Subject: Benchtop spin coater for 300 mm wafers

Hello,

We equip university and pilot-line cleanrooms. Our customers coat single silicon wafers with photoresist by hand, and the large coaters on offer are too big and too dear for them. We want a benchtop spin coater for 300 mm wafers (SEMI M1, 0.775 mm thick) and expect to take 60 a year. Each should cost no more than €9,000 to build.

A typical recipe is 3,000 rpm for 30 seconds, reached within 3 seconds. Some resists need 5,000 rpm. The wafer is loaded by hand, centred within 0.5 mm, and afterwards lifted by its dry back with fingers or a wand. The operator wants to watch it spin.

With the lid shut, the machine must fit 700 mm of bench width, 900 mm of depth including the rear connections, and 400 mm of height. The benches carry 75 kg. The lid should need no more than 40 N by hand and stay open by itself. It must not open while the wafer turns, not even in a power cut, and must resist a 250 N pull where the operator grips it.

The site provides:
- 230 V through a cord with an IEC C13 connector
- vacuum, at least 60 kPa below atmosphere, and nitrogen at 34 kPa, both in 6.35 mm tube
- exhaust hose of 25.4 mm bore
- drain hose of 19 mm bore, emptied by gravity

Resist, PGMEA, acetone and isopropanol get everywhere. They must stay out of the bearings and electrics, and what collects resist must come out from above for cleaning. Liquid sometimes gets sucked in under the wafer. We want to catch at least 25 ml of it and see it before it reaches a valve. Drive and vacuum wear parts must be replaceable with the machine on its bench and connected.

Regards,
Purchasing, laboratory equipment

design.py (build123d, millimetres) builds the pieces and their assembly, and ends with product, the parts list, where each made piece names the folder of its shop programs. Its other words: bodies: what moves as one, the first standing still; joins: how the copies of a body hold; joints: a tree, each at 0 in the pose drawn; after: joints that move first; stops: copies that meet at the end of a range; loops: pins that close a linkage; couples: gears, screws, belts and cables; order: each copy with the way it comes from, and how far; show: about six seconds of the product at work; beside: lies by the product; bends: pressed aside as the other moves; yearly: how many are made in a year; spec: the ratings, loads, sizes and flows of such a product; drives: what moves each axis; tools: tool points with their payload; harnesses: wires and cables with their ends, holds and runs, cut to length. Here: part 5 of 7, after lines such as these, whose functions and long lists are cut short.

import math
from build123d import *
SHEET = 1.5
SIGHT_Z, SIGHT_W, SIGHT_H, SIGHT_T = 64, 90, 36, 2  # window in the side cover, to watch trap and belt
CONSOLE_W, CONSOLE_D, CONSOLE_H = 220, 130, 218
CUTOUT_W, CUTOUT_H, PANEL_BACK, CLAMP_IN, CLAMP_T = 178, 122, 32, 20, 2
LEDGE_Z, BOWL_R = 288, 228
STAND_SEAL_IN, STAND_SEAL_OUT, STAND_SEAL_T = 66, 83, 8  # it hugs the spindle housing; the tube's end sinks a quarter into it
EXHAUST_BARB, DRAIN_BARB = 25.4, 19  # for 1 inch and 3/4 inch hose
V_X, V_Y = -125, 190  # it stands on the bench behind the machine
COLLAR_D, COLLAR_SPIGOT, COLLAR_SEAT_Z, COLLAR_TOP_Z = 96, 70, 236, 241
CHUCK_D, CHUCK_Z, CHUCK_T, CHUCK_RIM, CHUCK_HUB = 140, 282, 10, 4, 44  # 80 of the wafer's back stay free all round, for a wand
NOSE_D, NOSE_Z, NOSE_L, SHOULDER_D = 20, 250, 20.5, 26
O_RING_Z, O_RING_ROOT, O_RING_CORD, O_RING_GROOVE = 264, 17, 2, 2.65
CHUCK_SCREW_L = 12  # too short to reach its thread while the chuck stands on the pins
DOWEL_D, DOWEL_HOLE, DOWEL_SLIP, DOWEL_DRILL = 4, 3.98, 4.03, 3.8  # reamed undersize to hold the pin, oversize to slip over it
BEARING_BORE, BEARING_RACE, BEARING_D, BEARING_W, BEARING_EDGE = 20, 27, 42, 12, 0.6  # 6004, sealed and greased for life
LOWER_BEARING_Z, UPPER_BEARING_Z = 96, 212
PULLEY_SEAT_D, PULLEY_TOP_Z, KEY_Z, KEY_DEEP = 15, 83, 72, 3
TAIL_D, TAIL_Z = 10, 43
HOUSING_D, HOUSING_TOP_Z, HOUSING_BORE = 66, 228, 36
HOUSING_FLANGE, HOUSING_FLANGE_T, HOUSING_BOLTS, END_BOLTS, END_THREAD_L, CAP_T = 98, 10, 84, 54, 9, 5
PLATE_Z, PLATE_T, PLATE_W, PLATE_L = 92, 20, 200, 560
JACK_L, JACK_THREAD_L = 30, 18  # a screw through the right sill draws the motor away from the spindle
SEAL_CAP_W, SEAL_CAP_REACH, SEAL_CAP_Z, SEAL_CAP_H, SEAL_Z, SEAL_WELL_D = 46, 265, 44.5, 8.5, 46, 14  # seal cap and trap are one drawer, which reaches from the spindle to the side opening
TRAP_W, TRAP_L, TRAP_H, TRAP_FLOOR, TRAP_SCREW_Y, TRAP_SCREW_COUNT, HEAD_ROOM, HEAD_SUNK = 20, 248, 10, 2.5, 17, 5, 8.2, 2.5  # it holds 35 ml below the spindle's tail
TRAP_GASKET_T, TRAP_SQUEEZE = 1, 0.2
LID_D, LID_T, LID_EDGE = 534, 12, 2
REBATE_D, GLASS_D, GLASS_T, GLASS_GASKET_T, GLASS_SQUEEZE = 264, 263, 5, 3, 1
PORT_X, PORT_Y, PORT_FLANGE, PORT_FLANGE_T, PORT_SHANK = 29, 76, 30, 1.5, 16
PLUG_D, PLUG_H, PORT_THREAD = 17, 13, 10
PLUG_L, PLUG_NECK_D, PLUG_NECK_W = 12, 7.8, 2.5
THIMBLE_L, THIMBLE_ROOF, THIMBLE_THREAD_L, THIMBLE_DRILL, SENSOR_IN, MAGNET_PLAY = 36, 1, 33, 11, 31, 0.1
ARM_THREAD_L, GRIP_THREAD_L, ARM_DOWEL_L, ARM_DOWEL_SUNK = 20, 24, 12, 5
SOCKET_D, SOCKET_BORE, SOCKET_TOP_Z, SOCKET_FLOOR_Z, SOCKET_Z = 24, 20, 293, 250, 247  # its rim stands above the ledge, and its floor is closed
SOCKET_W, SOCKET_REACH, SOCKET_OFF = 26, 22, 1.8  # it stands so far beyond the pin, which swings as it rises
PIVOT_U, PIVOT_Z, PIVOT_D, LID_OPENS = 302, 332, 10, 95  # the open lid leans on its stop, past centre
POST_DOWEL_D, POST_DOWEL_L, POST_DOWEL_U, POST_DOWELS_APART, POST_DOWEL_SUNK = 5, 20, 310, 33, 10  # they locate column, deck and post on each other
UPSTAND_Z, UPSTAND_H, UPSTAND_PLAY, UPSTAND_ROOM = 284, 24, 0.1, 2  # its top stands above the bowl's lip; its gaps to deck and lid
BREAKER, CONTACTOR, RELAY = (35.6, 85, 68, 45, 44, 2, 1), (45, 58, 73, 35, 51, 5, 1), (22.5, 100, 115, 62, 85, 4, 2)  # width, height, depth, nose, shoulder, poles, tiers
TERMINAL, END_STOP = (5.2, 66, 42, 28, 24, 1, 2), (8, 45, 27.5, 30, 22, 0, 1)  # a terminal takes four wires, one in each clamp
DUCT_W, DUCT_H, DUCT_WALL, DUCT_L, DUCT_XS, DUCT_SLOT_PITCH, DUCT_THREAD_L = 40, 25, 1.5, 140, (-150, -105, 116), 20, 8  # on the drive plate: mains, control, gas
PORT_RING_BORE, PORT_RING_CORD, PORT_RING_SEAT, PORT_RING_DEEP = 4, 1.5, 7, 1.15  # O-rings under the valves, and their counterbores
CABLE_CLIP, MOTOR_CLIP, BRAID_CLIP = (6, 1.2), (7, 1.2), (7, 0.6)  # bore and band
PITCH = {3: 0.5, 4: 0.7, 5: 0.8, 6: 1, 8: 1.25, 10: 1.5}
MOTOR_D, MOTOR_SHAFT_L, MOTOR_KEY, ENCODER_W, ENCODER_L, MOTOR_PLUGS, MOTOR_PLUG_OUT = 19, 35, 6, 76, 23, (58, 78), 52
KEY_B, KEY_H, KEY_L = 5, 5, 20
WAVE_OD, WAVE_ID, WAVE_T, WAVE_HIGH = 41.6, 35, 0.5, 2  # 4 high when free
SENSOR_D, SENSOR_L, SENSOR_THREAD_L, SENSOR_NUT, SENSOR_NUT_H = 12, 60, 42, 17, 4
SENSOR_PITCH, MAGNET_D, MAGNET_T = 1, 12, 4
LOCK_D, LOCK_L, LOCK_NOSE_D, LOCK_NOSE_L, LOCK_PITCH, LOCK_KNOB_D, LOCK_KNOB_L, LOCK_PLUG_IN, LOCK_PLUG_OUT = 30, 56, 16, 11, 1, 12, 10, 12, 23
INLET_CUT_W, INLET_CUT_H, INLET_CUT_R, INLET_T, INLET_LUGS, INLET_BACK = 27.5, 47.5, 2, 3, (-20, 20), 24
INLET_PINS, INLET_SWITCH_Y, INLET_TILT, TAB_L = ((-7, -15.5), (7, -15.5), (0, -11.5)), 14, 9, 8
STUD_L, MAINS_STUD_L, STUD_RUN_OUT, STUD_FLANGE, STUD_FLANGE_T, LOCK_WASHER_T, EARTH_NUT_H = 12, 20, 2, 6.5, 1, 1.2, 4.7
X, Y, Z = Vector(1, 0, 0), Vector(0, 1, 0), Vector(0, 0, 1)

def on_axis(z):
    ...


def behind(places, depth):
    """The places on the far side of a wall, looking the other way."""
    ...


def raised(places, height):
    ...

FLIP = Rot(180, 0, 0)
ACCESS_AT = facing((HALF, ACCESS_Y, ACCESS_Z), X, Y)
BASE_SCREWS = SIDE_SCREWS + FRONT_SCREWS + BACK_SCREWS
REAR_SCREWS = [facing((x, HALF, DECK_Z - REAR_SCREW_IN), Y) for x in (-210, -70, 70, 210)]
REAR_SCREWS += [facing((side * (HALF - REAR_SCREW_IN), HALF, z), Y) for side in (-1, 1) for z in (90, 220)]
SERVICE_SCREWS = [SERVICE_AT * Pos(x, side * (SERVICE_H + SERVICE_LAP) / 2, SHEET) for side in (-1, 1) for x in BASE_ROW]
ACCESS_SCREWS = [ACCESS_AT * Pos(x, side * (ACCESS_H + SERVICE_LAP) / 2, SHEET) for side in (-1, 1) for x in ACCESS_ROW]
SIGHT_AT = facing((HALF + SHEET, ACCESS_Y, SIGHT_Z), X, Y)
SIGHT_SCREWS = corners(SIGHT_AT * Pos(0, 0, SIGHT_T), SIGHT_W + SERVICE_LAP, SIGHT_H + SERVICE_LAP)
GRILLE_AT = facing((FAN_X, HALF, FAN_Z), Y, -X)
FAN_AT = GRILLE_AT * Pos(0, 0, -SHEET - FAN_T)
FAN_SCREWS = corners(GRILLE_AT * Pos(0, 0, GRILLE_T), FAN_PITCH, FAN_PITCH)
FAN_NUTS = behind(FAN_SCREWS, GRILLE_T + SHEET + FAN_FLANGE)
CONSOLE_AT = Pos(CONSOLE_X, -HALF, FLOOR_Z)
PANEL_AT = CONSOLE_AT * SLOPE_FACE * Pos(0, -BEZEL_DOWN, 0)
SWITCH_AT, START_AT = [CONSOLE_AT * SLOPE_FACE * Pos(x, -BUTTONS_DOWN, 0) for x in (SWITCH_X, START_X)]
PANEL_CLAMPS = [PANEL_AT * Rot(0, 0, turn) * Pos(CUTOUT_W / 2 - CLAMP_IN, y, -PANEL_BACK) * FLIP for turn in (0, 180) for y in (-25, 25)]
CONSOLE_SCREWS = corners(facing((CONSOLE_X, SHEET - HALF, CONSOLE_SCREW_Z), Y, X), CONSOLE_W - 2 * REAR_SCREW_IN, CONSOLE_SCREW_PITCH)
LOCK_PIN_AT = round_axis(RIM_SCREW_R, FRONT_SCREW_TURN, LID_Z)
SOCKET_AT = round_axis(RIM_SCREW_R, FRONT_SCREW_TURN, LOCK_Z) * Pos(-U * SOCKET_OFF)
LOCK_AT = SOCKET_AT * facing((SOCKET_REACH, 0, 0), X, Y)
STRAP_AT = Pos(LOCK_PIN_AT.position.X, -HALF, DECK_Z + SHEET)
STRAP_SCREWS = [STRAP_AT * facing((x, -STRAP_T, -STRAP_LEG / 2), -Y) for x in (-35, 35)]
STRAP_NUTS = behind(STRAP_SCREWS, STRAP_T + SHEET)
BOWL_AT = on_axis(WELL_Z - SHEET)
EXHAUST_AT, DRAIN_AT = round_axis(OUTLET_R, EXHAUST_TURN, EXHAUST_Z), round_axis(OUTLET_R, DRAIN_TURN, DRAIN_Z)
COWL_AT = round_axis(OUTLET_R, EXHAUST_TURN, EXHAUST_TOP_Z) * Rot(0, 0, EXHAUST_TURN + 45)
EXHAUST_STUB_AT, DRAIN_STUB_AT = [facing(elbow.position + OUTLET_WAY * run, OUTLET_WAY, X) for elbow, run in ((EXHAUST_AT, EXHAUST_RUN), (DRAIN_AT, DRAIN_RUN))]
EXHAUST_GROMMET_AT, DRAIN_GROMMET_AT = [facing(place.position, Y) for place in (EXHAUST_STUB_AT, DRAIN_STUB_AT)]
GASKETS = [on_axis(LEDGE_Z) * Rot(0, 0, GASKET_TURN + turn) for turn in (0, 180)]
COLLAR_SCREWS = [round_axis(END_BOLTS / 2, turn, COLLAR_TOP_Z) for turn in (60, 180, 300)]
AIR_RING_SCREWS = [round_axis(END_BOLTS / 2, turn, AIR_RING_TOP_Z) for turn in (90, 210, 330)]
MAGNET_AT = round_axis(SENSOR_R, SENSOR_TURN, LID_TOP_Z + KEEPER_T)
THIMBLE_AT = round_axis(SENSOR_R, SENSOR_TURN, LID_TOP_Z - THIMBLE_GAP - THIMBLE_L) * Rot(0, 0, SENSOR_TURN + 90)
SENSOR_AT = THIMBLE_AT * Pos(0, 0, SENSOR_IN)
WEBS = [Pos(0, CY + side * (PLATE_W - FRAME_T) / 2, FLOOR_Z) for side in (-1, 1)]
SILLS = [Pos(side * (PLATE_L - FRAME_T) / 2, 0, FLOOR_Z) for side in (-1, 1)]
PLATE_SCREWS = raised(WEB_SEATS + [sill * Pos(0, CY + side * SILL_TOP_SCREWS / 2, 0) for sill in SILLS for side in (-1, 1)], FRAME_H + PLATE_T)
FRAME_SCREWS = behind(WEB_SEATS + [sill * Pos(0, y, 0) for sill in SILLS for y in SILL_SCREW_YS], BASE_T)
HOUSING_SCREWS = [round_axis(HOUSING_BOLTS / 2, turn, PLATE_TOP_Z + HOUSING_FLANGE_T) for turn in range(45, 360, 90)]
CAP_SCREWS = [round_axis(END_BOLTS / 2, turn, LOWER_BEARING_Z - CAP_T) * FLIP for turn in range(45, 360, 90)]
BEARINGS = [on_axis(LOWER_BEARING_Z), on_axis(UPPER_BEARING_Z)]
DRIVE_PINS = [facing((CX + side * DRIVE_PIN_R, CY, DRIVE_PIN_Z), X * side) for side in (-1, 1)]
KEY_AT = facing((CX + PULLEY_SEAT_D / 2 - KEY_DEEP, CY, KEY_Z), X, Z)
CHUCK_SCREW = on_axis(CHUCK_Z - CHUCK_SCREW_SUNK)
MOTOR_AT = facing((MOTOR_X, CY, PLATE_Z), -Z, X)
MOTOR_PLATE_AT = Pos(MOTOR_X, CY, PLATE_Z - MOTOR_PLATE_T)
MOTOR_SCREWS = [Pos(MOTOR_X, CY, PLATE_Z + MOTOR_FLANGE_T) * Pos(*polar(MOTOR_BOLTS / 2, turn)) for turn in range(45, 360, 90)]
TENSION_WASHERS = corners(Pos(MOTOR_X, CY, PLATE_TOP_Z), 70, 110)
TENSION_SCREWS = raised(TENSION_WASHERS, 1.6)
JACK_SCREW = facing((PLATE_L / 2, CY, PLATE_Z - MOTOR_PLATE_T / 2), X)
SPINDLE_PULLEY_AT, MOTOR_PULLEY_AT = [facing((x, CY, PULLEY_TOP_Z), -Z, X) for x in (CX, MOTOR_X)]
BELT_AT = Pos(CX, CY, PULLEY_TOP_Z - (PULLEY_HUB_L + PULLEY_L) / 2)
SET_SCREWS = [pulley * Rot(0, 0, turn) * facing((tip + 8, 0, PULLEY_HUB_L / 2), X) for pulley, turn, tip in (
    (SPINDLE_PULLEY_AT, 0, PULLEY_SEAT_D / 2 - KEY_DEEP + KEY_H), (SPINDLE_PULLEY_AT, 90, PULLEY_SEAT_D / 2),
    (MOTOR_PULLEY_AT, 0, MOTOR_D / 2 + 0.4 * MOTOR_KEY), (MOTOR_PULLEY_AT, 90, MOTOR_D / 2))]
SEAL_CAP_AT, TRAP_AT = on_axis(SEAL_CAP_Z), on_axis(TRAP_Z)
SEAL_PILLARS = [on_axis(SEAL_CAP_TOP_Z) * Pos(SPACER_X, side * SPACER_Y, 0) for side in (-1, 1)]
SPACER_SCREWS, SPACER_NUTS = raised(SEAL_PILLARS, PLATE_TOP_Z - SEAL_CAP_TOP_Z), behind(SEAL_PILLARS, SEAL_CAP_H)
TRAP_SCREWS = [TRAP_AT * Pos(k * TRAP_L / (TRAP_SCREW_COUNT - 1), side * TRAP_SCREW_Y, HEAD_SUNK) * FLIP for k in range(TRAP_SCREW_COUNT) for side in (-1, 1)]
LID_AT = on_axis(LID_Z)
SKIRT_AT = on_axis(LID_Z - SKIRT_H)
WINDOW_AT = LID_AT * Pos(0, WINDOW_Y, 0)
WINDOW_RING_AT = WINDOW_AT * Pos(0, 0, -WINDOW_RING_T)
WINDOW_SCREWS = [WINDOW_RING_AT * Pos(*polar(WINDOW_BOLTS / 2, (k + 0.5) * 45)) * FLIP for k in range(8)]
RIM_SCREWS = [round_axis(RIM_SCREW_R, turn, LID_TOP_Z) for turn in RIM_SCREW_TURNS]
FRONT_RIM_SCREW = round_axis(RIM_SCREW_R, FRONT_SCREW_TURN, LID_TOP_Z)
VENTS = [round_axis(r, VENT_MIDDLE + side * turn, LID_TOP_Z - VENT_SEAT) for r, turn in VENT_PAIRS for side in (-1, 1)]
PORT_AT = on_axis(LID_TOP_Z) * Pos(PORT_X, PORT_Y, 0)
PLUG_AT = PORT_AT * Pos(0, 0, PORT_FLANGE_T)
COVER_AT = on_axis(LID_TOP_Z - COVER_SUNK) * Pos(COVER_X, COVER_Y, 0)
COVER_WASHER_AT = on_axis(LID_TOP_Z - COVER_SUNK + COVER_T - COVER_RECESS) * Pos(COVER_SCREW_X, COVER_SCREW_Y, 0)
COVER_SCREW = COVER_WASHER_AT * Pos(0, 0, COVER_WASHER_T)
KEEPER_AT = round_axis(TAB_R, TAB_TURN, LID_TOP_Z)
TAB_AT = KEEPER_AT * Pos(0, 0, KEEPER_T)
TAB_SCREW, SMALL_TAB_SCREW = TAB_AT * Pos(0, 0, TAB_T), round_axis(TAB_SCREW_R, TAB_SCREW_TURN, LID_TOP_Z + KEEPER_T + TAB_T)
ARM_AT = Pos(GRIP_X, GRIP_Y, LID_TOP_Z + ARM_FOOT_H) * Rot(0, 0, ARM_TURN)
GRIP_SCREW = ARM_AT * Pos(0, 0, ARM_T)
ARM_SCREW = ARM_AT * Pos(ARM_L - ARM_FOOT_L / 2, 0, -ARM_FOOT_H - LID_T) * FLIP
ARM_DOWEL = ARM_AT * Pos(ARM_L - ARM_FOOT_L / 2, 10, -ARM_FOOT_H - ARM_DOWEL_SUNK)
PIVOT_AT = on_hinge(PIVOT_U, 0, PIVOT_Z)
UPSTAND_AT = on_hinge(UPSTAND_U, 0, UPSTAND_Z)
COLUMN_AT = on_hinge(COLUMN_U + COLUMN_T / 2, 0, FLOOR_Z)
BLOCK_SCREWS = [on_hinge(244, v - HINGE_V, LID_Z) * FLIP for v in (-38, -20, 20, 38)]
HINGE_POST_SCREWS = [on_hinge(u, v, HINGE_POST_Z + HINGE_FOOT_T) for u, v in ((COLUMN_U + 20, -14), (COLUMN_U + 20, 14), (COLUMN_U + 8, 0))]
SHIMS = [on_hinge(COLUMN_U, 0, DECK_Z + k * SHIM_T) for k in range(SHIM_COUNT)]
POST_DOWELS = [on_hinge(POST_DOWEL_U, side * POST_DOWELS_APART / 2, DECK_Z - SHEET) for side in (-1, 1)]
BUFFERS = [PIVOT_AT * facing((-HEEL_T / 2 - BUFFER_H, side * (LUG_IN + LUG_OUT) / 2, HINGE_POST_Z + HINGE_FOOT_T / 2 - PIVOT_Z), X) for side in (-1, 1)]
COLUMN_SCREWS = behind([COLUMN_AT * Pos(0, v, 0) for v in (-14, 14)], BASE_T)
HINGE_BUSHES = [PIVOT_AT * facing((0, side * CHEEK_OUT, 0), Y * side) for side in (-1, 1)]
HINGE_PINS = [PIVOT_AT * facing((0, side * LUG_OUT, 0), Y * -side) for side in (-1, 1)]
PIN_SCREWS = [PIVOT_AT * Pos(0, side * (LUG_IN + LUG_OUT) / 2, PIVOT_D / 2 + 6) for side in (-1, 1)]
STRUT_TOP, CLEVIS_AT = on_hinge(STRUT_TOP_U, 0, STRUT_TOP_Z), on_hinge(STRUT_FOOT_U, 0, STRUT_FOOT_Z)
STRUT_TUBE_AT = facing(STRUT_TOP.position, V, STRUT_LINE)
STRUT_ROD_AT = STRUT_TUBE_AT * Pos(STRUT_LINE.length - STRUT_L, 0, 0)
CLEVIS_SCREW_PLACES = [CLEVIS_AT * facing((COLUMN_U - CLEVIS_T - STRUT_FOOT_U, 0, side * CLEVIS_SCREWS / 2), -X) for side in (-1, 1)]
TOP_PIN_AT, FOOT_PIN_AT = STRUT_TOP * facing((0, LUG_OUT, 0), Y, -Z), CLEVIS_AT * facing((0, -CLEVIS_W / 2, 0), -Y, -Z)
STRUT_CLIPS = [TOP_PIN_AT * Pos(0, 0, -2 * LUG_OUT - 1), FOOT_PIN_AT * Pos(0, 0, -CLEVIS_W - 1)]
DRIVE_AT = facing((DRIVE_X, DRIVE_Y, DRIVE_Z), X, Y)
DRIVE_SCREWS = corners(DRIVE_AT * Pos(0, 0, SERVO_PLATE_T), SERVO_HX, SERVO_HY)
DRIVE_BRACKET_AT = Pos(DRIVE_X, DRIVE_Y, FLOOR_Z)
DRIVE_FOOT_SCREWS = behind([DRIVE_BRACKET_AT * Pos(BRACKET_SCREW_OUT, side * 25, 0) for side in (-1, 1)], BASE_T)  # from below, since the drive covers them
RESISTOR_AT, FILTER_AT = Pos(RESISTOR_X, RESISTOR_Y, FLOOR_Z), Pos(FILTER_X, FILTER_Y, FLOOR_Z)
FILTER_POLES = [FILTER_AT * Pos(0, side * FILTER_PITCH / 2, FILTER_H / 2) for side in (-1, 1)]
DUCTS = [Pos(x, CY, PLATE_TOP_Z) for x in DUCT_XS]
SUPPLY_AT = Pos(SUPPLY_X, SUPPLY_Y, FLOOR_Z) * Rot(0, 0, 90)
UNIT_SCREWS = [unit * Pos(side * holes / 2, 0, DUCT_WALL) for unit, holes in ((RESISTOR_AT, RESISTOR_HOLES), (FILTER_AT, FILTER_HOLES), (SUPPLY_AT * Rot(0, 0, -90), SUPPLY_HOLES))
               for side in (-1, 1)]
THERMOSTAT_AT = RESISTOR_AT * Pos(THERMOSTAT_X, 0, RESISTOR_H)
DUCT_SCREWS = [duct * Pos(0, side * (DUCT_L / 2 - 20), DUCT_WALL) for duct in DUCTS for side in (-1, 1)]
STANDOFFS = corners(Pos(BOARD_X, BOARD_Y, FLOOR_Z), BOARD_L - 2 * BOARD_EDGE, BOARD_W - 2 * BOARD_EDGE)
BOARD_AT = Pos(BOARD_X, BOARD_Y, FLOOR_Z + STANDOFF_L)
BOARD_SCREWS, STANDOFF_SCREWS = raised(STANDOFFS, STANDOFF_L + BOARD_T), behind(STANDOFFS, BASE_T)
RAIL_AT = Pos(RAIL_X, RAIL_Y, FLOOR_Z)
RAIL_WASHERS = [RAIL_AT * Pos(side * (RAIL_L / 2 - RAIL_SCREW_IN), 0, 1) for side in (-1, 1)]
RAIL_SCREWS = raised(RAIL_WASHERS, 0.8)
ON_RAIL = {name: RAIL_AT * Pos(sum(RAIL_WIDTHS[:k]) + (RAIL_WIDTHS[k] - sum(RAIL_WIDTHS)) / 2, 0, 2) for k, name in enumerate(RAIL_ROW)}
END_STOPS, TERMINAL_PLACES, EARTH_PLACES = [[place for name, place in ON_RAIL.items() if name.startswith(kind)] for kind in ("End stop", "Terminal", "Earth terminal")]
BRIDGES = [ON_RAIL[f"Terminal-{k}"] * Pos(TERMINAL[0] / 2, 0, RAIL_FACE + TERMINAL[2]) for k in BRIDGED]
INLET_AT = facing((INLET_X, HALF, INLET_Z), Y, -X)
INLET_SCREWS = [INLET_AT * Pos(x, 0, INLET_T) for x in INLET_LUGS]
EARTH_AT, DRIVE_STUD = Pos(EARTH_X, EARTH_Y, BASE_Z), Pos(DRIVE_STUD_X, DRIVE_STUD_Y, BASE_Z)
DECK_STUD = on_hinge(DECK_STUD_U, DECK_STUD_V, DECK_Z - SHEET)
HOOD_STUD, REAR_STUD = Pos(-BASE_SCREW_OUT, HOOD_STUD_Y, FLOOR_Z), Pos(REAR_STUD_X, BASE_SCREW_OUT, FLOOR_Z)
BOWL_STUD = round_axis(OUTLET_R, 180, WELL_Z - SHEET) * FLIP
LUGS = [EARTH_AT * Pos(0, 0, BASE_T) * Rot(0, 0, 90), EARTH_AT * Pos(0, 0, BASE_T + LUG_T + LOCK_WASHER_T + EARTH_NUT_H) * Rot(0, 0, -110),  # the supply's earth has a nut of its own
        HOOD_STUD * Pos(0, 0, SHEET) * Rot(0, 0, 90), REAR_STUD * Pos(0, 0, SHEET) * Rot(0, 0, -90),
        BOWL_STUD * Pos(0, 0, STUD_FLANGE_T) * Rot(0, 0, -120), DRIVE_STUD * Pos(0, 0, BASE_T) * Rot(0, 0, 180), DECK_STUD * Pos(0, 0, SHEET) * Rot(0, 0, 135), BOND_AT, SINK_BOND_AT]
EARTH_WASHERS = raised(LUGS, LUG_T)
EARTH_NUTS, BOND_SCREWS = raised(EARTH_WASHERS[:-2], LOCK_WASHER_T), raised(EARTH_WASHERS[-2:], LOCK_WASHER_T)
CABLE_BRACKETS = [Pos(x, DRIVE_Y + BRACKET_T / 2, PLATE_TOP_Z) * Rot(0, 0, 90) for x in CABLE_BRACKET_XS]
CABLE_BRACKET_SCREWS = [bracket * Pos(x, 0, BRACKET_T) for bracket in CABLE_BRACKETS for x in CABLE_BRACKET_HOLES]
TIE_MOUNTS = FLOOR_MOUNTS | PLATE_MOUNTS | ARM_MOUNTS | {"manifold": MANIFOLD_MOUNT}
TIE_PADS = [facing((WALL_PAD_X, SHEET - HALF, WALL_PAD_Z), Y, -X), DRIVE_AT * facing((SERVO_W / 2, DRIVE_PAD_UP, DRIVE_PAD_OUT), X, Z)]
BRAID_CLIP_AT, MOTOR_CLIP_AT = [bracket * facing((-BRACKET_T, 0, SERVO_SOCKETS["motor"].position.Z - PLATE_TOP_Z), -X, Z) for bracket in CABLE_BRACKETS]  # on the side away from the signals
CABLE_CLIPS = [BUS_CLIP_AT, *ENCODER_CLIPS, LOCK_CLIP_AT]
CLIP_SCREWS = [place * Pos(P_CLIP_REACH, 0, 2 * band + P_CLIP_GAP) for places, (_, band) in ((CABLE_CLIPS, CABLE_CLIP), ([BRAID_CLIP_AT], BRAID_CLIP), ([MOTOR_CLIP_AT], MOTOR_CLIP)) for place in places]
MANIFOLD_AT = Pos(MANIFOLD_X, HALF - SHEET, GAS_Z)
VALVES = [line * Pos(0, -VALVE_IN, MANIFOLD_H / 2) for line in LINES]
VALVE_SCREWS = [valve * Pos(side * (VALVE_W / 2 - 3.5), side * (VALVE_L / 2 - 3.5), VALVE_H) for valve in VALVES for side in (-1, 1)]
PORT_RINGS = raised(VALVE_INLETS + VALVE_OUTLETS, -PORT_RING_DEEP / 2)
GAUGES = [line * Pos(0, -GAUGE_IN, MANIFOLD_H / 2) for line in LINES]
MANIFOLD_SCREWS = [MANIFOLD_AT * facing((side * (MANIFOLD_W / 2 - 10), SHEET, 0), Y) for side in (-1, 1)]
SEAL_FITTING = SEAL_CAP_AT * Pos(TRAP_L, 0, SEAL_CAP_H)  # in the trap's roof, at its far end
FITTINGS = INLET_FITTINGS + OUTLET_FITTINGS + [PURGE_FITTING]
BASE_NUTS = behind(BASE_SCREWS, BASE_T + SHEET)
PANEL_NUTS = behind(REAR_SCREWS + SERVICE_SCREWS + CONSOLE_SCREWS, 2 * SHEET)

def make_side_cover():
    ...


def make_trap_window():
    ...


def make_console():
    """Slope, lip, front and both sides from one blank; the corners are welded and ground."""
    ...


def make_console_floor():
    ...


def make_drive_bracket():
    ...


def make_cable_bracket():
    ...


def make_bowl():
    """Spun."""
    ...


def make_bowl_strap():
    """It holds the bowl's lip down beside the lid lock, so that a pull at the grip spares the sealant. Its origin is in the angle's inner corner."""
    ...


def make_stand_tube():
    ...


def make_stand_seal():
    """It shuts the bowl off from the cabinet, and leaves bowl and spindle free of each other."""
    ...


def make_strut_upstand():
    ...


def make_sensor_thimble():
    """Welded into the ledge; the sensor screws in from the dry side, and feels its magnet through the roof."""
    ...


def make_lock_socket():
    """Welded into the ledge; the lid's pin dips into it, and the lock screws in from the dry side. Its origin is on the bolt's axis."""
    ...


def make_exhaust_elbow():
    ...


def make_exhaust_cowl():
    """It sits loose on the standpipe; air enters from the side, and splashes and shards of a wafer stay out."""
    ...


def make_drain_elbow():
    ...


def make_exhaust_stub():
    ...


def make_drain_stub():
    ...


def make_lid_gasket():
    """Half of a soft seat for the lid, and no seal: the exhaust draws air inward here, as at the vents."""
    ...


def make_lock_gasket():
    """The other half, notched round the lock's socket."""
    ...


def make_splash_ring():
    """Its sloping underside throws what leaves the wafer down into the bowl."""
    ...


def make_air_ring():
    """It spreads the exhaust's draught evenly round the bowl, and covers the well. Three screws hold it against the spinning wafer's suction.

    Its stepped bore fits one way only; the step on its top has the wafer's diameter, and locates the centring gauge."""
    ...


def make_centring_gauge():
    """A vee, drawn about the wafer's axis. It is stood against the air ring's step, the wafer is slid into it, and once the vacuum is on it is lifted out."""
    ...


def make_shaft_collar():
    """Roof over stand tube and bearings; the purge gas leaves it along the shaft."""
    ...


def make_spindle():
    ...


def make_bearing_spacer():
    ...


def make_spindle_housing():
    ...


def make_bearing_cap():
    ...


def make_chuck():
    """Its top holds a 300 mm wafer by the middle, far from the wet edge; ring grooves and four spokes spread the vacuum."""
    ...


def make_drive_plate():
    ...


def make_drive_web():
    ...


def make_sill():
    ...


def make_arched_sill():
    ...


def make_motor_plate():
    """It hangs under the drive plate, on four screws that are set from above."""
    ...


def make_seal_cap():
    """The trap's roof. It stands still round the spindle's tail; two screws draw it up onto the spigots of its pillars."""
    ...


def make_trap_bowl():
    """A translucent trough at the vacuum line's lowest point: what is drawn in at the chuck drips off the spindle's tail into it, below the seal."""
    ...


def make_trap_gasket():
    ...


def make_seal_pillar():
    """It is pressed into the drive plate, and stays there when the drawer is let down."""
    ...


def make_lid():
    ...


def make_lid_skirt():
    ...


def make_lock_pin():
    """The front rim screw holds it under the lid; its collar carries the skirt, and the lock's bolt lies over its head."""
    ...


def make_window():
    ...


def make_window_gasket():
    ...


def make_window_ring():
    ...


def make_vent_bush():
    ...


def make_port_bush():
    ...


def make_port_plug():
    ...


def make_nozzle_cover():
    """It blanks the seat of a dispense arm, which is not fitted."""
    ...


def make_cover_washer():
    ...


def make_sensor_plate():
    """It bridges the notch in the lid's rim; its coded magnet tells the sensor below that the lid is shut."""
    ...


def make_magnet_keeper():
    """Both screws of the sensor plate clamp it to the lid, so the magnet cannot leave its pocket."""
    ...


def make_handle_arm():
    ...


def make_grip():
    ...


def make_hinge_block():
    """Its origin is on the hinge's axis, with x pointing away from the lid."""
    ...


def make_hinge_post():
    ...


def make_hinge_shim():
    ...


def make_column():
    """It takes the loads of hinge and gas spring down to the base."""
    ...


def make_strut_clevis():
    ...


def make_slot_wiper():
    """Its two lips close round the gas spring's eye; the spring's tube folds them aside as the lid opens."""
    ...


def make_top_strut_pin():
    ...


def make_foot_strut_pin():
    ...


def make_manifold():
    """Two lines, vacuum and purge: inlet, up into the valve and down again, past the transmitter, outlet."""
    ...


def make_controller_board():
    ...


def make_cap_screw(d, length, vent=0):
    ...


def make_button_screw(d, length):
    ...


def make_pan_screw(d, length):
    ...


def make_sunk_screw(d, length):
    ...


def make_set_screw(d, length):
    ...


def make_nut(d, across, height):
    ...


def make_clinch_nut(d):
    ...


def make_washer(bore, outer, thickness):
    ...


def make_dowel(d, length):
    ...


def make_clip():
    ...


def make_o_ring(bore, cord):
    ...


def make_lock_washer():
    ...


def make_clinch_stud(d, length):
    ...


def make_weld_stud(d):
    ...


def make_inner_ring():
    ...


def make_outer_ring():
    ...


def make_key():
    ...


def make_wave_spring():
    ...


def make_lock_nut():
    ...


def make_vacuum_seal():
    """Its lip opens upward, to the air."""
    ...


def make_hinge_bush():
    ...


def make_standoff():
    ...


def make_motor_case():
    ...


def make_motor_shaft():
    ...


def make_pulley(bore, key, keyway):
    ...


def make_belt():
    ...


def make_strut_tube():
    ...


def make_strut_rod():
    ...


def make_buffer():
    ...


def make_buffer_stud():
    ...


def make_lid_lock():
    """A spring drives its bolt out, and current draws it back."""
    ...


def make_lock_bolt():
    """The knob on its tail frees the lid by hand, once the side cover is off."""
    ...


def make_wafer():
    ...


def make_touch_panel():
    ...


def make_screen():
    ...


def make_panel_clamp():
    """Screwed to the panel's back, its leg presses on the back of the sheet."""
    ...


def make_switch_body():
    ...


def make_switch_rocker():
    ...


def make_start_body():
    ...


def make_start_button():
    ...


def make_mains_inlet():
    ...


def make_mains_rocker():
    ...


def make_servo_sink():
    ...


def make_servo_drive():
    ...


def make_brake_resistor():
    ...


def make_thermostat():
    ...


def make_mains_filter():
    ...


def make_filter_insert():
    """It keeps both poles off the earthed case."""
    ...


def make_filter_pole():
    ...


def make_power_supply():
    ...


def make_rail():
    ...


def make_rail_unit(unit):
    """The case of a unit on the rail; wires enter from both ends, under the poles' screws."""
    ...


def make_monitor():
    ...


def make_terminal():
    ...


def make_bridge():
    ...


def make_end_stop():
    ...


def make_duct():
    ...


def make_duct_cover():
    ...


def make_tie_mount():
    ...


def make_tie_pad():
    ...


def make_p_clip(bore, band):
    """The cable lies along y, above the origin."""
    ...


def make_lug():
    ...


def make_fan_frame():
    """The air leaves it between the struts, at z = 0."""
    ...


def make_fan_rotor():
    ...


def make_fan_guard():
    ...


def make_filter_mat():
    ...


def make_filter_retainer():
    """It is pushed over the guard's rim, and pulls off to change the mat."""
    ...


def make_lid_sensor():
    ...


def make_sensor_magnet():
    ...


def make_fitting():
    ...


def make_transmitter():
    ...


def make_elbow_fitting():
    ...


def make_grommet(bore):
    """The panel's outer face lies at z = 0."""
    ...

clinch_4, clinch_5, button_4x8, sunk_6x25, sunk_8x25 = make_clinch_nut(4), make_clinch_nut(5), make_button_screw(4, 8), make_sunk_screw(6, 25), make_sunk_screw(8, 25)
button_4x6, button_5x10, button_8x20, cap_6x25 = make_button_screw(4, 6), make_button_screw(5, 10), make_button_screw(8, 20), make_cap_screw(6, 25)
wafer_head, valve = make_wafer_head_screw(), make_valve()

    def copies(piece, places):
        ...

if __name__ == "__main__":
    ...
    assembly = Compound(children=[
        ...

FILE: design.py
        *copies(button_5x10, BASE_SCREWS),  # Base screw
        *copies(clinch_5, BASE_NUTS),  # Base nut
        *copies(button_4x8, REAR_SCREWS + SERVICE_SCREWS + CONSOLE_SCREWS),  # Panel screw
        *copies(clinch_4, PANEL_NUTS),  # Panel nut
        ACCESS_AT * make_side_cover(),  # Side cover-1
        *copies(button_4x8, ACCESS_SCREWS),  # Side cover screw
        *copies(clinch_4, behind(ACCESS_SCREWS, 2 * SHEET)),  # Side cover nut
        SIGHT_AT * make_trap_window(),  # Trap window-1
        *copies(button_4x8, SIGHT_SCREWS),  # Trap window screw
        *copies(clinch_4, behind(SIGHT_SCREWS, SIGHT_T + SHEET)),  # Trap window nut
        FAN_AT * make_fan_frame(),  # Fan frame-1
        FAN_AT * make_fan_rotor(),  # Fan rotor-1
        GRILLE_AT * make_fan_guard(),  # Fan guard-1
        GRILLE_AT * make_filter_mat(),  # Filter mat-1
        GRILLE_AT * make_filter_retainer(),  # Filter retainer-1
        *copies(make_sunk_screw(4, 16), FAN_SCREWS),  # Fan screw
        *copies(make_nut(4, 7, 3.2), FAN_NUTS),  # Fan nut
        # console
        CONSOLE_AT * make_console(),  # Console-1
        CONSOLE_AT * Pos(0, -CONSOLE_D / 2, 0) * make_console_floor(),  # Console floor-1
        PANEL_AT * make_touch_panel(),  # Touch panel-1
        PANEL_AT * make_screen(),  # Screen-1
        *copies(make_panel_clamp(), PANEL_CLAMPS),  # Panel clamp
        *copies(button_4x8, raised(PANEL_CLAMPS, CLAMP_T)),  # Clamp screw
        SWITCH_AT * make_switch_body(),  # Drive switch-1
        SWITCH_AT * make_switch_rocker(),  # Drive switch rocker-1
        START_AT * make_start_body(),  # Start switch-1
        START_AT * make_start_button(),  # Start button-1
        START_AT * Pos(0, 0, -SHEET) * FLIP * make_nut(22, 25, 3),  # Start switch nut-1
        # bowl
        BOWL_AT * make_bowl(),  # Bowl-1
        BOWL_AT * make_stand_tube(),  # Stand tube-1
        on_axis(HOUSING_TOP_Z - STAND_SEAL_T) * make_stand_seal(),  # Stand seal-1
        UPSTAND_AT * make_strut_upstand(),  # Strut upstand-1
        THIMBLE_AT * make_sensor_thimble(),  # Sensor thimble-1
        EXHAUST_AT * make_exhaust_elbow(),  # Exhaust elbow-1
        COWL_AT * make_exhaust_cowl(),  # Exhaust cowl-1
        DRAIN_AT * make_drain_elbow(),  # Drain elbow-1
        EXHAUST_STUB_AT * make_exhaust_stub(),  # Exhaust stub-1
        DRAIN_STUB_AT * make_drain_stub(),  # Drain stub-1
        EXHAUST_GROMMET_AT * make_grommet(EXHAUST_BARB),  # Exhaust grommet-1
        DRAIN_GROMMET_AT * make_grommet(DRAIN_BARB),  # Drain grommet-1
        SOCKET_AT * make_lock_socket(),  # Lock socket-1
        LOCK_AT * make_lid_lock(),  # Lid lock-1
        LOCK_AT * make_lock_bolt(),  # Lock bolt-1
        STRAP_AT * make_bowl_strap(),  # Bowl strap-1
        *copies(button_5x10, STRAP_SCREWS),  # Strap screw
        *copies(clinch_5, STRAP_NUTS),  # Strap nut
        GASKETS[0] * make_lid_gasket(),  # Lid gasket-1
        GASKETS[1] * make_lock_gasket(),  # Lock gasket-1
        on_axis(LEDGE_Z) * make_splash_ring(),  # Splash ring-1
        on_axis(COLLAR_SEAT_Z) * make_air_ring(),  # Air ring-1
        *copies(make_sunk_screw(4, 25), AIR_RING_SCREWS),  # Air ring screw
        Pos(V_X, V_Y, 0) * Rot(0, 0, 90) * make_centring_gauge(),  # Centring gauge-1
        on_axis(HOUSING_TOP_Z) * make_shaft_collar(),  # Shaft collar-1
        *copies(make_sunk_screw(4, 20), COLLAR_SCREWS),  # Collar screw
        SENSOR_AT * make_lid_sensor(),  # Lid sensor-1
        THIMBLE_AT * FLIP * make_nut(SENSOR_D, SENSOR_NUT, SENSOR_NUT_H),  # Sensor nut-1
        # spindle
        on_axis(TAIL_Z) * make_spindle(),  # Spindle-1
        on_axis(NOSE_Z) * make_chuck(),  # Chuck-1
        CHUCK_SCREW * make_cap_screw(6, CHUCK_SCREW_L, vent=2.5),  # Chuck screw-1
        on_axis(CHUCK_Z) * make_wafer(),  # Wafer-1
        on_axis(O_RING_Z) * make_o_ring(O_RING_ROOT, O_RING_CORD),  # Nose O-ring-1
        *copies(make_dowel(DOWEL_D, 8), DRIVE_PINS),  # Drive pin
        *copies(make_inner_ring(), BEARINGS),  # Bearing inner ring
        *copies(make_outer_ring(), BEARINGS),  # Bearing outer ring
        on_axis(LOWER_BEARING_Z + BEARING_W) * make_bearing_spacer(),  # Bearing spacer-1
        on_axis(UPPER_BEARING_Z - WAVE_HIGH) * make_wave_spring(),  # Wave spring-1
        on_axis(LOWER_BEARING_Z) * FLIP * make_lock_nut(),  # Lock nut-1
        on_axis(LOWER_BEARING_Z) * make_spindle_housing(),  # Spindle housing-1
        *copies(cap_6x25, HOUSING_SCREWS),  # Housing screw
        on_axis(LOWER_BEARING_Z - CAP_T) * make_bearing_cap(),  # Bearing cap-1
        *copies(make_sunk_screw(4, 12), CAP_SCREWS),  # Cap screw
        SEAL_CAP_AT * make_seal_cap(),  # Seal cap-1
        on_axis(SEAL_Z) * make_vacuum_seal(),  # Vacuum seal-1
        TRAP_AT * make_trap_bowl(),  # Trap bowl-1
        TRAP_AT * Pos(0, 0, TRAP_H - TRAP_SQUEEZE / 2) * make_trap_gasket(),  # Trap gasket-1
        *copies(make_button_screw(4, 16), TRAP_SCREWS),  # Trap screw
        SEAL_FITTING * make_elbow_fitting(),  # Trap fitting-1
        *copies(make_clinch_nut(6), SPACER_NUTS),  # Spacer nut
        *copies(make_seal_pillar(), SEAL_PILLARS),  # Seal pillar
        *copies(make_cap_screw(6, 80), SPACER_SCREWS),  # Spacer screw
        # drive
        on_axis(PLATE_Z) * make_drive_plate(),  # Drive plate-1
        *copies(make_drive_web(), WEBS),  # Drive web
        SILLS[0] * make_sill(),  # Sill-1
        SILLS[1] * make_arched_sill(),  # Arched sill-1
        *copies(make_cap_screw(6, 35), PLATE_SCREWS),  # Plate screw
        *copies(make_button_screw(6, 20), FRAME_SCREWS),  # Frame screw
        *copies(button_8x20, COLUMN_SCREWS),  # Post screw
        MOTOR_PLATE_AT * make_motor_plate(),  # Motor plate-1
        MOTOR_AT * make_motor_case(),  # Motor case-1
        MOTOR_AT * make_motor_shaft(),  # Motor shaft-1
        *copies(make_cap_screw(6, 16), MOTOR_SCREWS),  # Motor screw
        *copies(make_cap_screw(6, 30), TENSION_SCREWS),  # Tension screw
        *copies(make_washer(6.4, 12, 1.6), TENSION_WASHERS),  # Tension washer
        JACK_SCREW * make_cap_screw(4, JACK_L),  # Jack screw-1
        KEY_AT * make_key(),  # Key-1
        SPINDLE_PULLEY_AT * make_pulley(PULLEY_SEAT_D, KEY_B, 2.3),  # Spindle pulley-1
        MOTOR_PULLEY_AT * make_pulley(MOTOR_D, MOTOR_KEY, 2.8),  # Motor pulley-1
        *copies(make_set_screw(5, 8), SET_SCREWS),  # Set screw
        BELT_AT * make_belt(),  # Belt-1
        # lid
        LID_AT * make_lid(),  # Lid-1
        SKIRT_AT * make_lid_skirt(),  # Lid skirt-1
        *copies(sunk_6x25, RIM_SCREWS),  # Rim screw
        FRONT_RIM_SCREW * sunk_8x25,  # Front rim screw-1
        LOCK_PIN_AT * make_lock_pin(),  # Lock pin-1
        WINDOW_AT * Pos(0, 0, GLASS_GASKET_T - GLASS_SQUEEZE) * make_window(),  # Window-1
        *copies(make_window_gasket(), [WINDOW_AT * Pos(0, 0, GLASS_GASKET_T + GLASS_T - 2 * GLASS_SQUEEZE), WINDOW_AT]),  # Window gasket
        WINDOW_RING_AT * make_window_ring(),  # Window ring-1
        *copies(make_sunk_screw(4, 10), WINDOW_SCREWS),  # Window screw
        *copies(make_vent_bush(), VENTS),  # Vent bush
        PORT_AT * make_port_bush(),  # Port bush-1
        PLUG_AT * make_port_plug(),  # Port plug-1

        COVER_AT * make_nozzle_cover(),  # Nozzle cover-1
        COVER_WASHER_AT * make_cover_washer(),  # Cover washer-1
        COVER_SCREW * wafer_head,  # Cover screw-1
        TAB_AT * make_sensor_plate(),  # Sensor plate-1
        MAGNET_AT * make_sensor_magnet(),  # Sensor magnet-1
        KEEPER_AT * make_magnet_keeper(),  # Magnet keeper-1
        TAB_SCREW * make_sunk_screw(8, 16),  # Sensor plate screw-1
        SMALL_TAB_SCREW * make_sunk_screw(6, 16),  # Small plate screw-1
        ARM_AT * make_handle_arm(),  # Handle arm-1
        ARM_SCREW * make_sunk_screw(8, 30),  # Arm screw-1
        ARM_DOWEL * make_dowel(DOWEL_D, ARM_DOWEL_L),  # Arm dowel-1
        ARM_AT * make_grip(),  # Grip-1
        GRIP_SCREW * make_sunk_screw(10, 45),  # Grip screw-1
        # hinge
        PIVOT_AT * make_hinge_block(),  # Hinge block-1
        *copies(sunk_6x25, BLOCK_SCREWS),  # Block screw
        PIVOT_AT * make_hinge_post(),  # Hinge post-1
        *copies(make_hinge_shim(), SHIMS),  # Hinge shim
        *copies(make_cap_screw(6, 30), HINGE_POST_SCREWS),  # Hinge post screw
        *copies(make_dowel(POST_DOWEL_D, POST_DOWEL_L), raised(POST_DOWELS, -POST_DOWEL_SUNK)),  # Hinge dowel
        *copies(make_buffer(), BUFFERS),  # Lid buffer
        *copies(make_buffer_stud(), BUFFERS),  # Lid buffer stud
        *copies(make_hinge_bush(), HINGE_BUSHES),  # Hinge bush
        *copies(make_dowel(PIVOT_D, 22), HINGE_PINS),  # Hinge pin
        *copies(make_set_screw(4, 6), PIN_SCREWS),  # Pin screw
        COLUMN_AT * make_column(),  # Column-1
        CLEVIS_AT * make_strut_clevis(),  # Strut clevis-1
        *copies(make_cap_screw(6, 20), CLEVIS_SCREW_PLACES),  # Clevis screw
        STRUT_TUBE_AT * make_strut_tube(),  # Gas spring tube-1
        STRUT_ROD_AT * make_strut_rod(),  # Gas spring rod-1
        TOP_PIN_AT * make_top_strut_pin(),  # Top strut pin-1
        FOOT_PIN_AT * make_foot_strut_pin(),  # Foot strut pin-1
        *copies(make_clip(), STRUT_CLIPS),  # Strut clip
        UPSTAND_AT * Pos(0, 0, UPSTAND_H) * make_slot_wiper(),  # Slot wiper-1
        # electrics
        DRIVE_BRACKET_AT * make_drive_bracket(),  # Drive bracket-1
        *copies(button_5x10, DRIVE_FOOT_SCREWS),  # Bracket screw
        DRIVE_AT * make_servo_sink(),  # Servo heat sink-1
        DRIVE_AT * make_servo_drive(),  # Servo drive-1
        *copies(make_pan_screw(4, 8), DRIVE_SCREWS),  # Servo screw
        RESISTOR_AT * make_brake_resistor(),  # Brake resistor-1
        THERMOSTAT_AT * make_thermostat(),  # Resistor thermostat-1
        FILTER_AT * make_mains_filter(),  # Mains filter-1
        FILTER_AT * make_filter_insert(),  # Filter insert-1
        *copies(make_filter_pole(), FILTER_POLES),  # Filter terminal
        *copies(make_duct(), DUCTS),  # Duct
        *copies(make_duct_cover(), DUCTS),  # Duct cover
        *copies(button_4x6, UNIT_SCREWS + DUCT_SCREWS),  # Unit screw
        SUPPLY_AT * make_power_supply(),  # Power supply-1
        *copies(make_button_screw(3, 6), BOARD_SCREWS),  # Small screw
        *copies(make_standoff(), STANDOFFS),  # Standoff
        *copies(make_button_screw(3, 8), STANDOFF_SCREWS),  # Standoff screw
        BOARD_AT * make_controller_board(),  # Controller board-1
        RAIL_AT * make_rail(),  # Rail-1
        *copies(make_washer(4.3, 9, 0.8), RAIL_WASHERS),  # Rail washer
        *copies(button_4x6, RAIL_SCREWS),  # Rail screw
        *copies(make_end_stop(), END_STOPS),  # End stop
        *copies(make_cap_screw(3, 35), raised(END_STOPS, 34)),  # End stop screw
        ON_RAIL["Breaker-1"] * make_rail_unit(BREAKER),  # Breaker-1
        ON_RAIL["Contactor-1"] * make_rail_unit(CONTACTOR),  # Contactor-1
        ON_RAIL["Safety relay-1"] * make_rail_unit(RELAY),  # Safety relay-1
        ON_RAIL["Standstill monitor-1"] * make_monitor(),  # Standstill monitor-1
        *copies(make_terminal(), TERMINAL_PLACES),  # Terminal
        *copies(make_bridge(), BRIDGES),  # Terminal bridge
        *copies(make_rail_unit(TERMINAL), EARTH_PLACES),  # Earth terminal
        INLET_AT * make_mains_inlet(),  # Mains inlet-1
        INLET_AT * Pos(0, INLET_SWITCH_Y, INLET_T - 1) * Rot(0, -INLET_TILT, 0) * make_mains_rocker(),  # Mains rocker-1
        *copies(make_sunk_screw(3, 10), INLET_SCREWS),  # Inlet screw
        *copies(make_nut(3, 5.5, 2.4), behind(INLET_SCREWS, INLET_T + SHEET)),  # Inlet nut
        EARTH_AT * make_clinch_stud(5, MAINS_STUD_L),  # Earth stud-1
        *copies(make_clinch_stud(5, STUD_L), [HOOD_STUD, REAR_STUD, DRIVE_STUD, DECK_STUD]),  # Panel earth stud
        BOWL_STUD * make_weld_stud(5),  # Bowl earth stud-1
        *copies(make_lug(), LUGS),  # Earth lug
        *copies(make_lock_washer(), EARTH_WASHERS),  # Earth washer
        *copies(make_nut(5, 8, EARTH_NUT_H), EARTH_NUTS),  # Earth nut
        *copies(button_5x10, BOND_SCREWS),  # Bond screw
        # what holds the wiring
        *copies(make_tie_mount(), TIE_MOUNTS.values()),  # Tie mount
        *copies(button_4x6, raised(TIE_MOUNTS.values(), DUCT_WALL)),  # Tie mount screw
        *copies(make_tie_pad(), TIE_PADS),  # Tie pad
        *copies(make_cable_bracket(), CABLE_BRACKETS),  # Cable bracket
        *copies(make_button_screw(4, 12), CABLE_BRACKET_SCREWS),  # Cable bracket screw
        *copies(make_p_clip(*CABLE_CLIP), CABLE_CLIPS),  # Cable clip
        BRAID_CLIP_AT * make_p_clip(*BRAID_CLIP),  # Braid clip-1
        MOTOR_CLIP_AT * make_p_clip(*MOTOR_CLIP),  # Large cable clip-1
        *copies(button_4x6, CLIP_SCREWS),  # Clip screw
        # gas
        MANIFOLD_AT * make_manifold(),  # Manifold-1
        *copies(make_button_screw(5, 12), MANIFOLD_SCREWS),  # Manifold screw
        *copies(make_o_ring(PORT_RING_BORE, PORT_RING_CORD), PORT_RINGS),  # Valve O-ring
        VALVES[0] * valve,  # Vacuum valve-1
        VALVES[1] * valve,  # Purge valve-1
        *copies(make_cap_screw(3, 25), VALVE_SCREWS),  # Valve screw
        GAUGES[0] * make_transmitter(),  # Vacuum transmitter-1
        GAUGES[1] * make_transmitter(),  # Purge transmitter-1
        *copies(make_fitting(), FITTINGS),  # Fitting
    ])


# ================================================================ the product
def xyz(point):
    return [round(value, 3) for value in (point.position if isinstance(point, Location) else Vector(point))]


def way_of(place, x=0, y=0, z=0):
    """A move in a place's own directions."""
    return (place * Pos(x, y, z)).position - place.position


def thread(male, d, start, end, pitch=None):
    start, end = [(0, 0, point) if isinstance(point, (int, float)) else point for point in (start, end)]
    return {"male": male, "d": d, "pitch": pitch or PITCH[d], "from": xyz(start), "to": xyz(end)}


def made(name, material, finish, **more):
    return {name: {"folder": name.lower().replace(" ", "_"), "material": material, "finish": finish, **more}}


def bought(name, unit, material, finish, grams, **more):
    return {name: {"bought": unit, "material": material, "finish": finish, "grams": grams, **more}}


def standard(sizes):
    return {name: {"bought": size, "finish": "stainless steel"} for name, size in sizes.items()}


def put(names, *moves, **more):
    """A step of the assembly; the moves lead from the piece's place outward."""
    step = {"put": [names] if isinstance(names, str) else names, **more}
    if len(moves) == 1:
        step.update({"from": xyz(moves[0].normalized()), "travel": round(moves[0].length)})
    elif moves:
        step["path"] = [xyz(move) for move in moves]
    return step


def group(name, steps, *moves, **more):
    return [{"group": name, "steps": steps}, put("@" + name, *moves, **more)]


def mounted(mounts, *moves):
    """The steps that put those tie mounts, and their screws."""
    return [put([f"{kind}-{list(TIE_MOUNTS).index(name) + 1}" for name in mounts], *moves) for kind in ("Tie mount", "Tie mount screw")]


def earthed(lug, *moves):
    """The steps that put a lug, a lock washer and a nut on an earth stud."""
    return [put(f"Earth {name}-{lug}", *moves) for name in ("lug", "washer", "nut")]


SS304, SS316, SS303, AL, POM = "stainless steel 304", "stainless steel 316L", "stainless steel 303", "aluminium 6061-T6", "acetal (POM)"
EPDM, FFKM = "rubber EPDM", "rubber FFKM"  # they bear PGMEA and acetone, in which FKM swells
SPONGE = "foam"  # closed-cell EPDM sponge
BRUSHED, STEEL, ANODISED = "brushed stainless steel", "stainless steel", "aluminium"
MOTOR, SERVO = "AC servo motor 80 flange, 0.75 kW, 3000 rpm, 6000 rpm at most, with encoder", "servo drive 0.75 kW, 230 V, 5.5 A, with separate control supply, dynamic brake and safe torque off"
PANEL, SWITCH, START = "touch panel 7 inch, 24 V 6 W", "snap-in rocker switch with a round bezel of 28, on-off, 10 A", "panel push button 22 mm, momentary, 5 A, lit blue 24 V"
INLET, STRUT = "IEC appliance inlet with switch and fuse, C14, 10 A, screwed", "gas spring with eyes 8/18, stroke 100, length 285, 600 N, damped on compression and over the last 20 of extension"
FOOT, SENSOR = "rubber foot with stud 30 x 15, M8 x 20, 40 kg", "coded magnetic safety sensor M12, two channels, assured on at 8 mm and off at 18, 24 V, plug M12"
DUCT_UNIT, FILTER = "slotted wiring duct 40 x 25 with cover", "mains EMC filter with terminals, 250 V 6 A"
LOCK = "solenoid locking bolt 8 mm, stroke 6, spring-locked, 24 V 7 W, holds 600 N, sealed nose M16 x 1, two position contacts, release knob"
RESISTOR, BUFFER = "braking resistor 50 ohm 100 W in aluminium case, with a thermostat that opens at 150 C", "screw-in buffer 10 x 5, polyurethane 90 Shore A, stud M4 x 8"
FAN, FAN_FILTER = "axial fan 80 x 80 x 25, 24 V, 64 m3/h", "filter kit for an 80 mm fan: guard, mat and retainer"
GREY, BLACK, EARTH = "grey plastic", "black plastic", "#7fb52a plastic"
TOP_RPM, WAFER_KG = 6000, 0.128

pieces = {
    **made("Base plate", SS304, STEEL), **made("Hood", SS304, BRUSHED), **made("Front wall", SS304, BRUSHED), **made("Rear panel", SS304, BRUSHED),
    **made("Service cover", SS304, BRUSHED), **made("Corner cover", SS304, BRUSHED), **made("Console", SS304, BRUSHED), **made("Console floor", SS304, BRUSHED),
    **made("Drive bracket", SS304, STEEL), **made("Trap window", "PC", "clear"), **made("Trap bowl", "PP", "clear"), **made("Trap gasket", EPDM, "black rubber"),
    **made("Side cover", SS304, BRUSHED), **made("Magnet keeper", SS304, STEEL), **made("Hinge shim", SS304, STEEL), **made("Cable bracket", SS304, STEEL),
    **made("Bowl", SS316, STEEL), **made("Stand tube", SS316, STEEL), **made("Exhaust elbow", SS316, STEEL), **made("Drain elbow", SS316, STEEL),
    **made("Exhaust stub", SS316, STEEL), **made("Drain stub", SS316, STEEL), **made("Lid gasket", EPDM, "black rubber"), **made("Lock gasket", EPDM, "black rubber"),
    **made("Splash ring", "HDPE", "white plastic"), **made("Air ring", "HDPE", "white plastic"), **made("Exhaust cowl", "HDPE", "white plastic"),
    **made("Shaft collar", POM, "white plastic"), **made("Stand seal", SPONGE, "black rubber"), **made("Centring gauge", POM, "white plastic"),
    **made("Strut upstand", SS316, STEEL), **made("Lock pin", SS303, STEEL), **made("Bowl strap", SS304, BRUSHED),
    **made("Lock socket", SS316, STEEL, threads=[thread(False, LOCK_NOSE_D, X * SOCKET_REACH, X * SOCKET_BORE / 2, LOCK_PITCH)]),
    **made("Sensor thimble", SS316, STEEL, threads=[thread(False, SENSOR_D, 0, THIMBLE_THREAD_L, SENSOR_PITCH)]),
    **made("Spindle", "stainless steel 440C", STEEL), **made("Bearing spacer", SS303, STEEL), **made("Spindle housing", AL, ANODISED), **made("Bearing cap", AL, ANODISED),
    **made("Chuck", AL, "dark grey anodised aluminium"), **made("Seal cap", AL, ANODISED), **made("Seal pillar", AL, ANODISED),
    **made("Drive plate", AL, ANODISED), **made("Drive web", AL, ANODISED), **made("Sill", AL, ANODISED), **made("Arched sill", AL, ANODISED), **made("Motor plate", AL, ANODISED),
    **made("Lid", AL, ANODISED), **made("Lid skirt", "HDPE", BLACK), **made("Window", "borosilicate glass 3.3", "clear"), **made("Window gasket", SPONGE, "black rubber"),
    **made("Window ring", AL, "black anodised aluminium"), **made("Vent bush", POM, BLACK),
    **made("Port bush", SS303, STEEL, threads=[thread(False, PORT_THREAD, PORT_FLANGE_T, -LID_T)]),
    **made("Port plug", POM, "#d21e28 plastic", threads=[thread(True, PORT_THREAD, -PLUG_NECK_W, -PLUG_L)]),
    **made("Nozzle cover", AL, ANODISED), **made("Cover washer", POM, BLACK), **made("Sensor plate", SS304, STEEL),
    **made("Handle arm", AL, ANODISED), **made("Grip", SS303, BRUSHED),
    **made("Hinge block", AL, ANODISED), **made("Hinge post", AL, ANODISED), **made("Column", AL, ANODISED), **made("Strut clevis", AL, ANODISED),
    **made("Top strut pin", SS303, STEEL), **made("Foot strut pin", SS303, STEEL), **made("Slot wiper", EPDM, "black rubber"),
    **made("Manifold", AL, ANODISED), **made("Controller board", "FR4", "green plastic"),
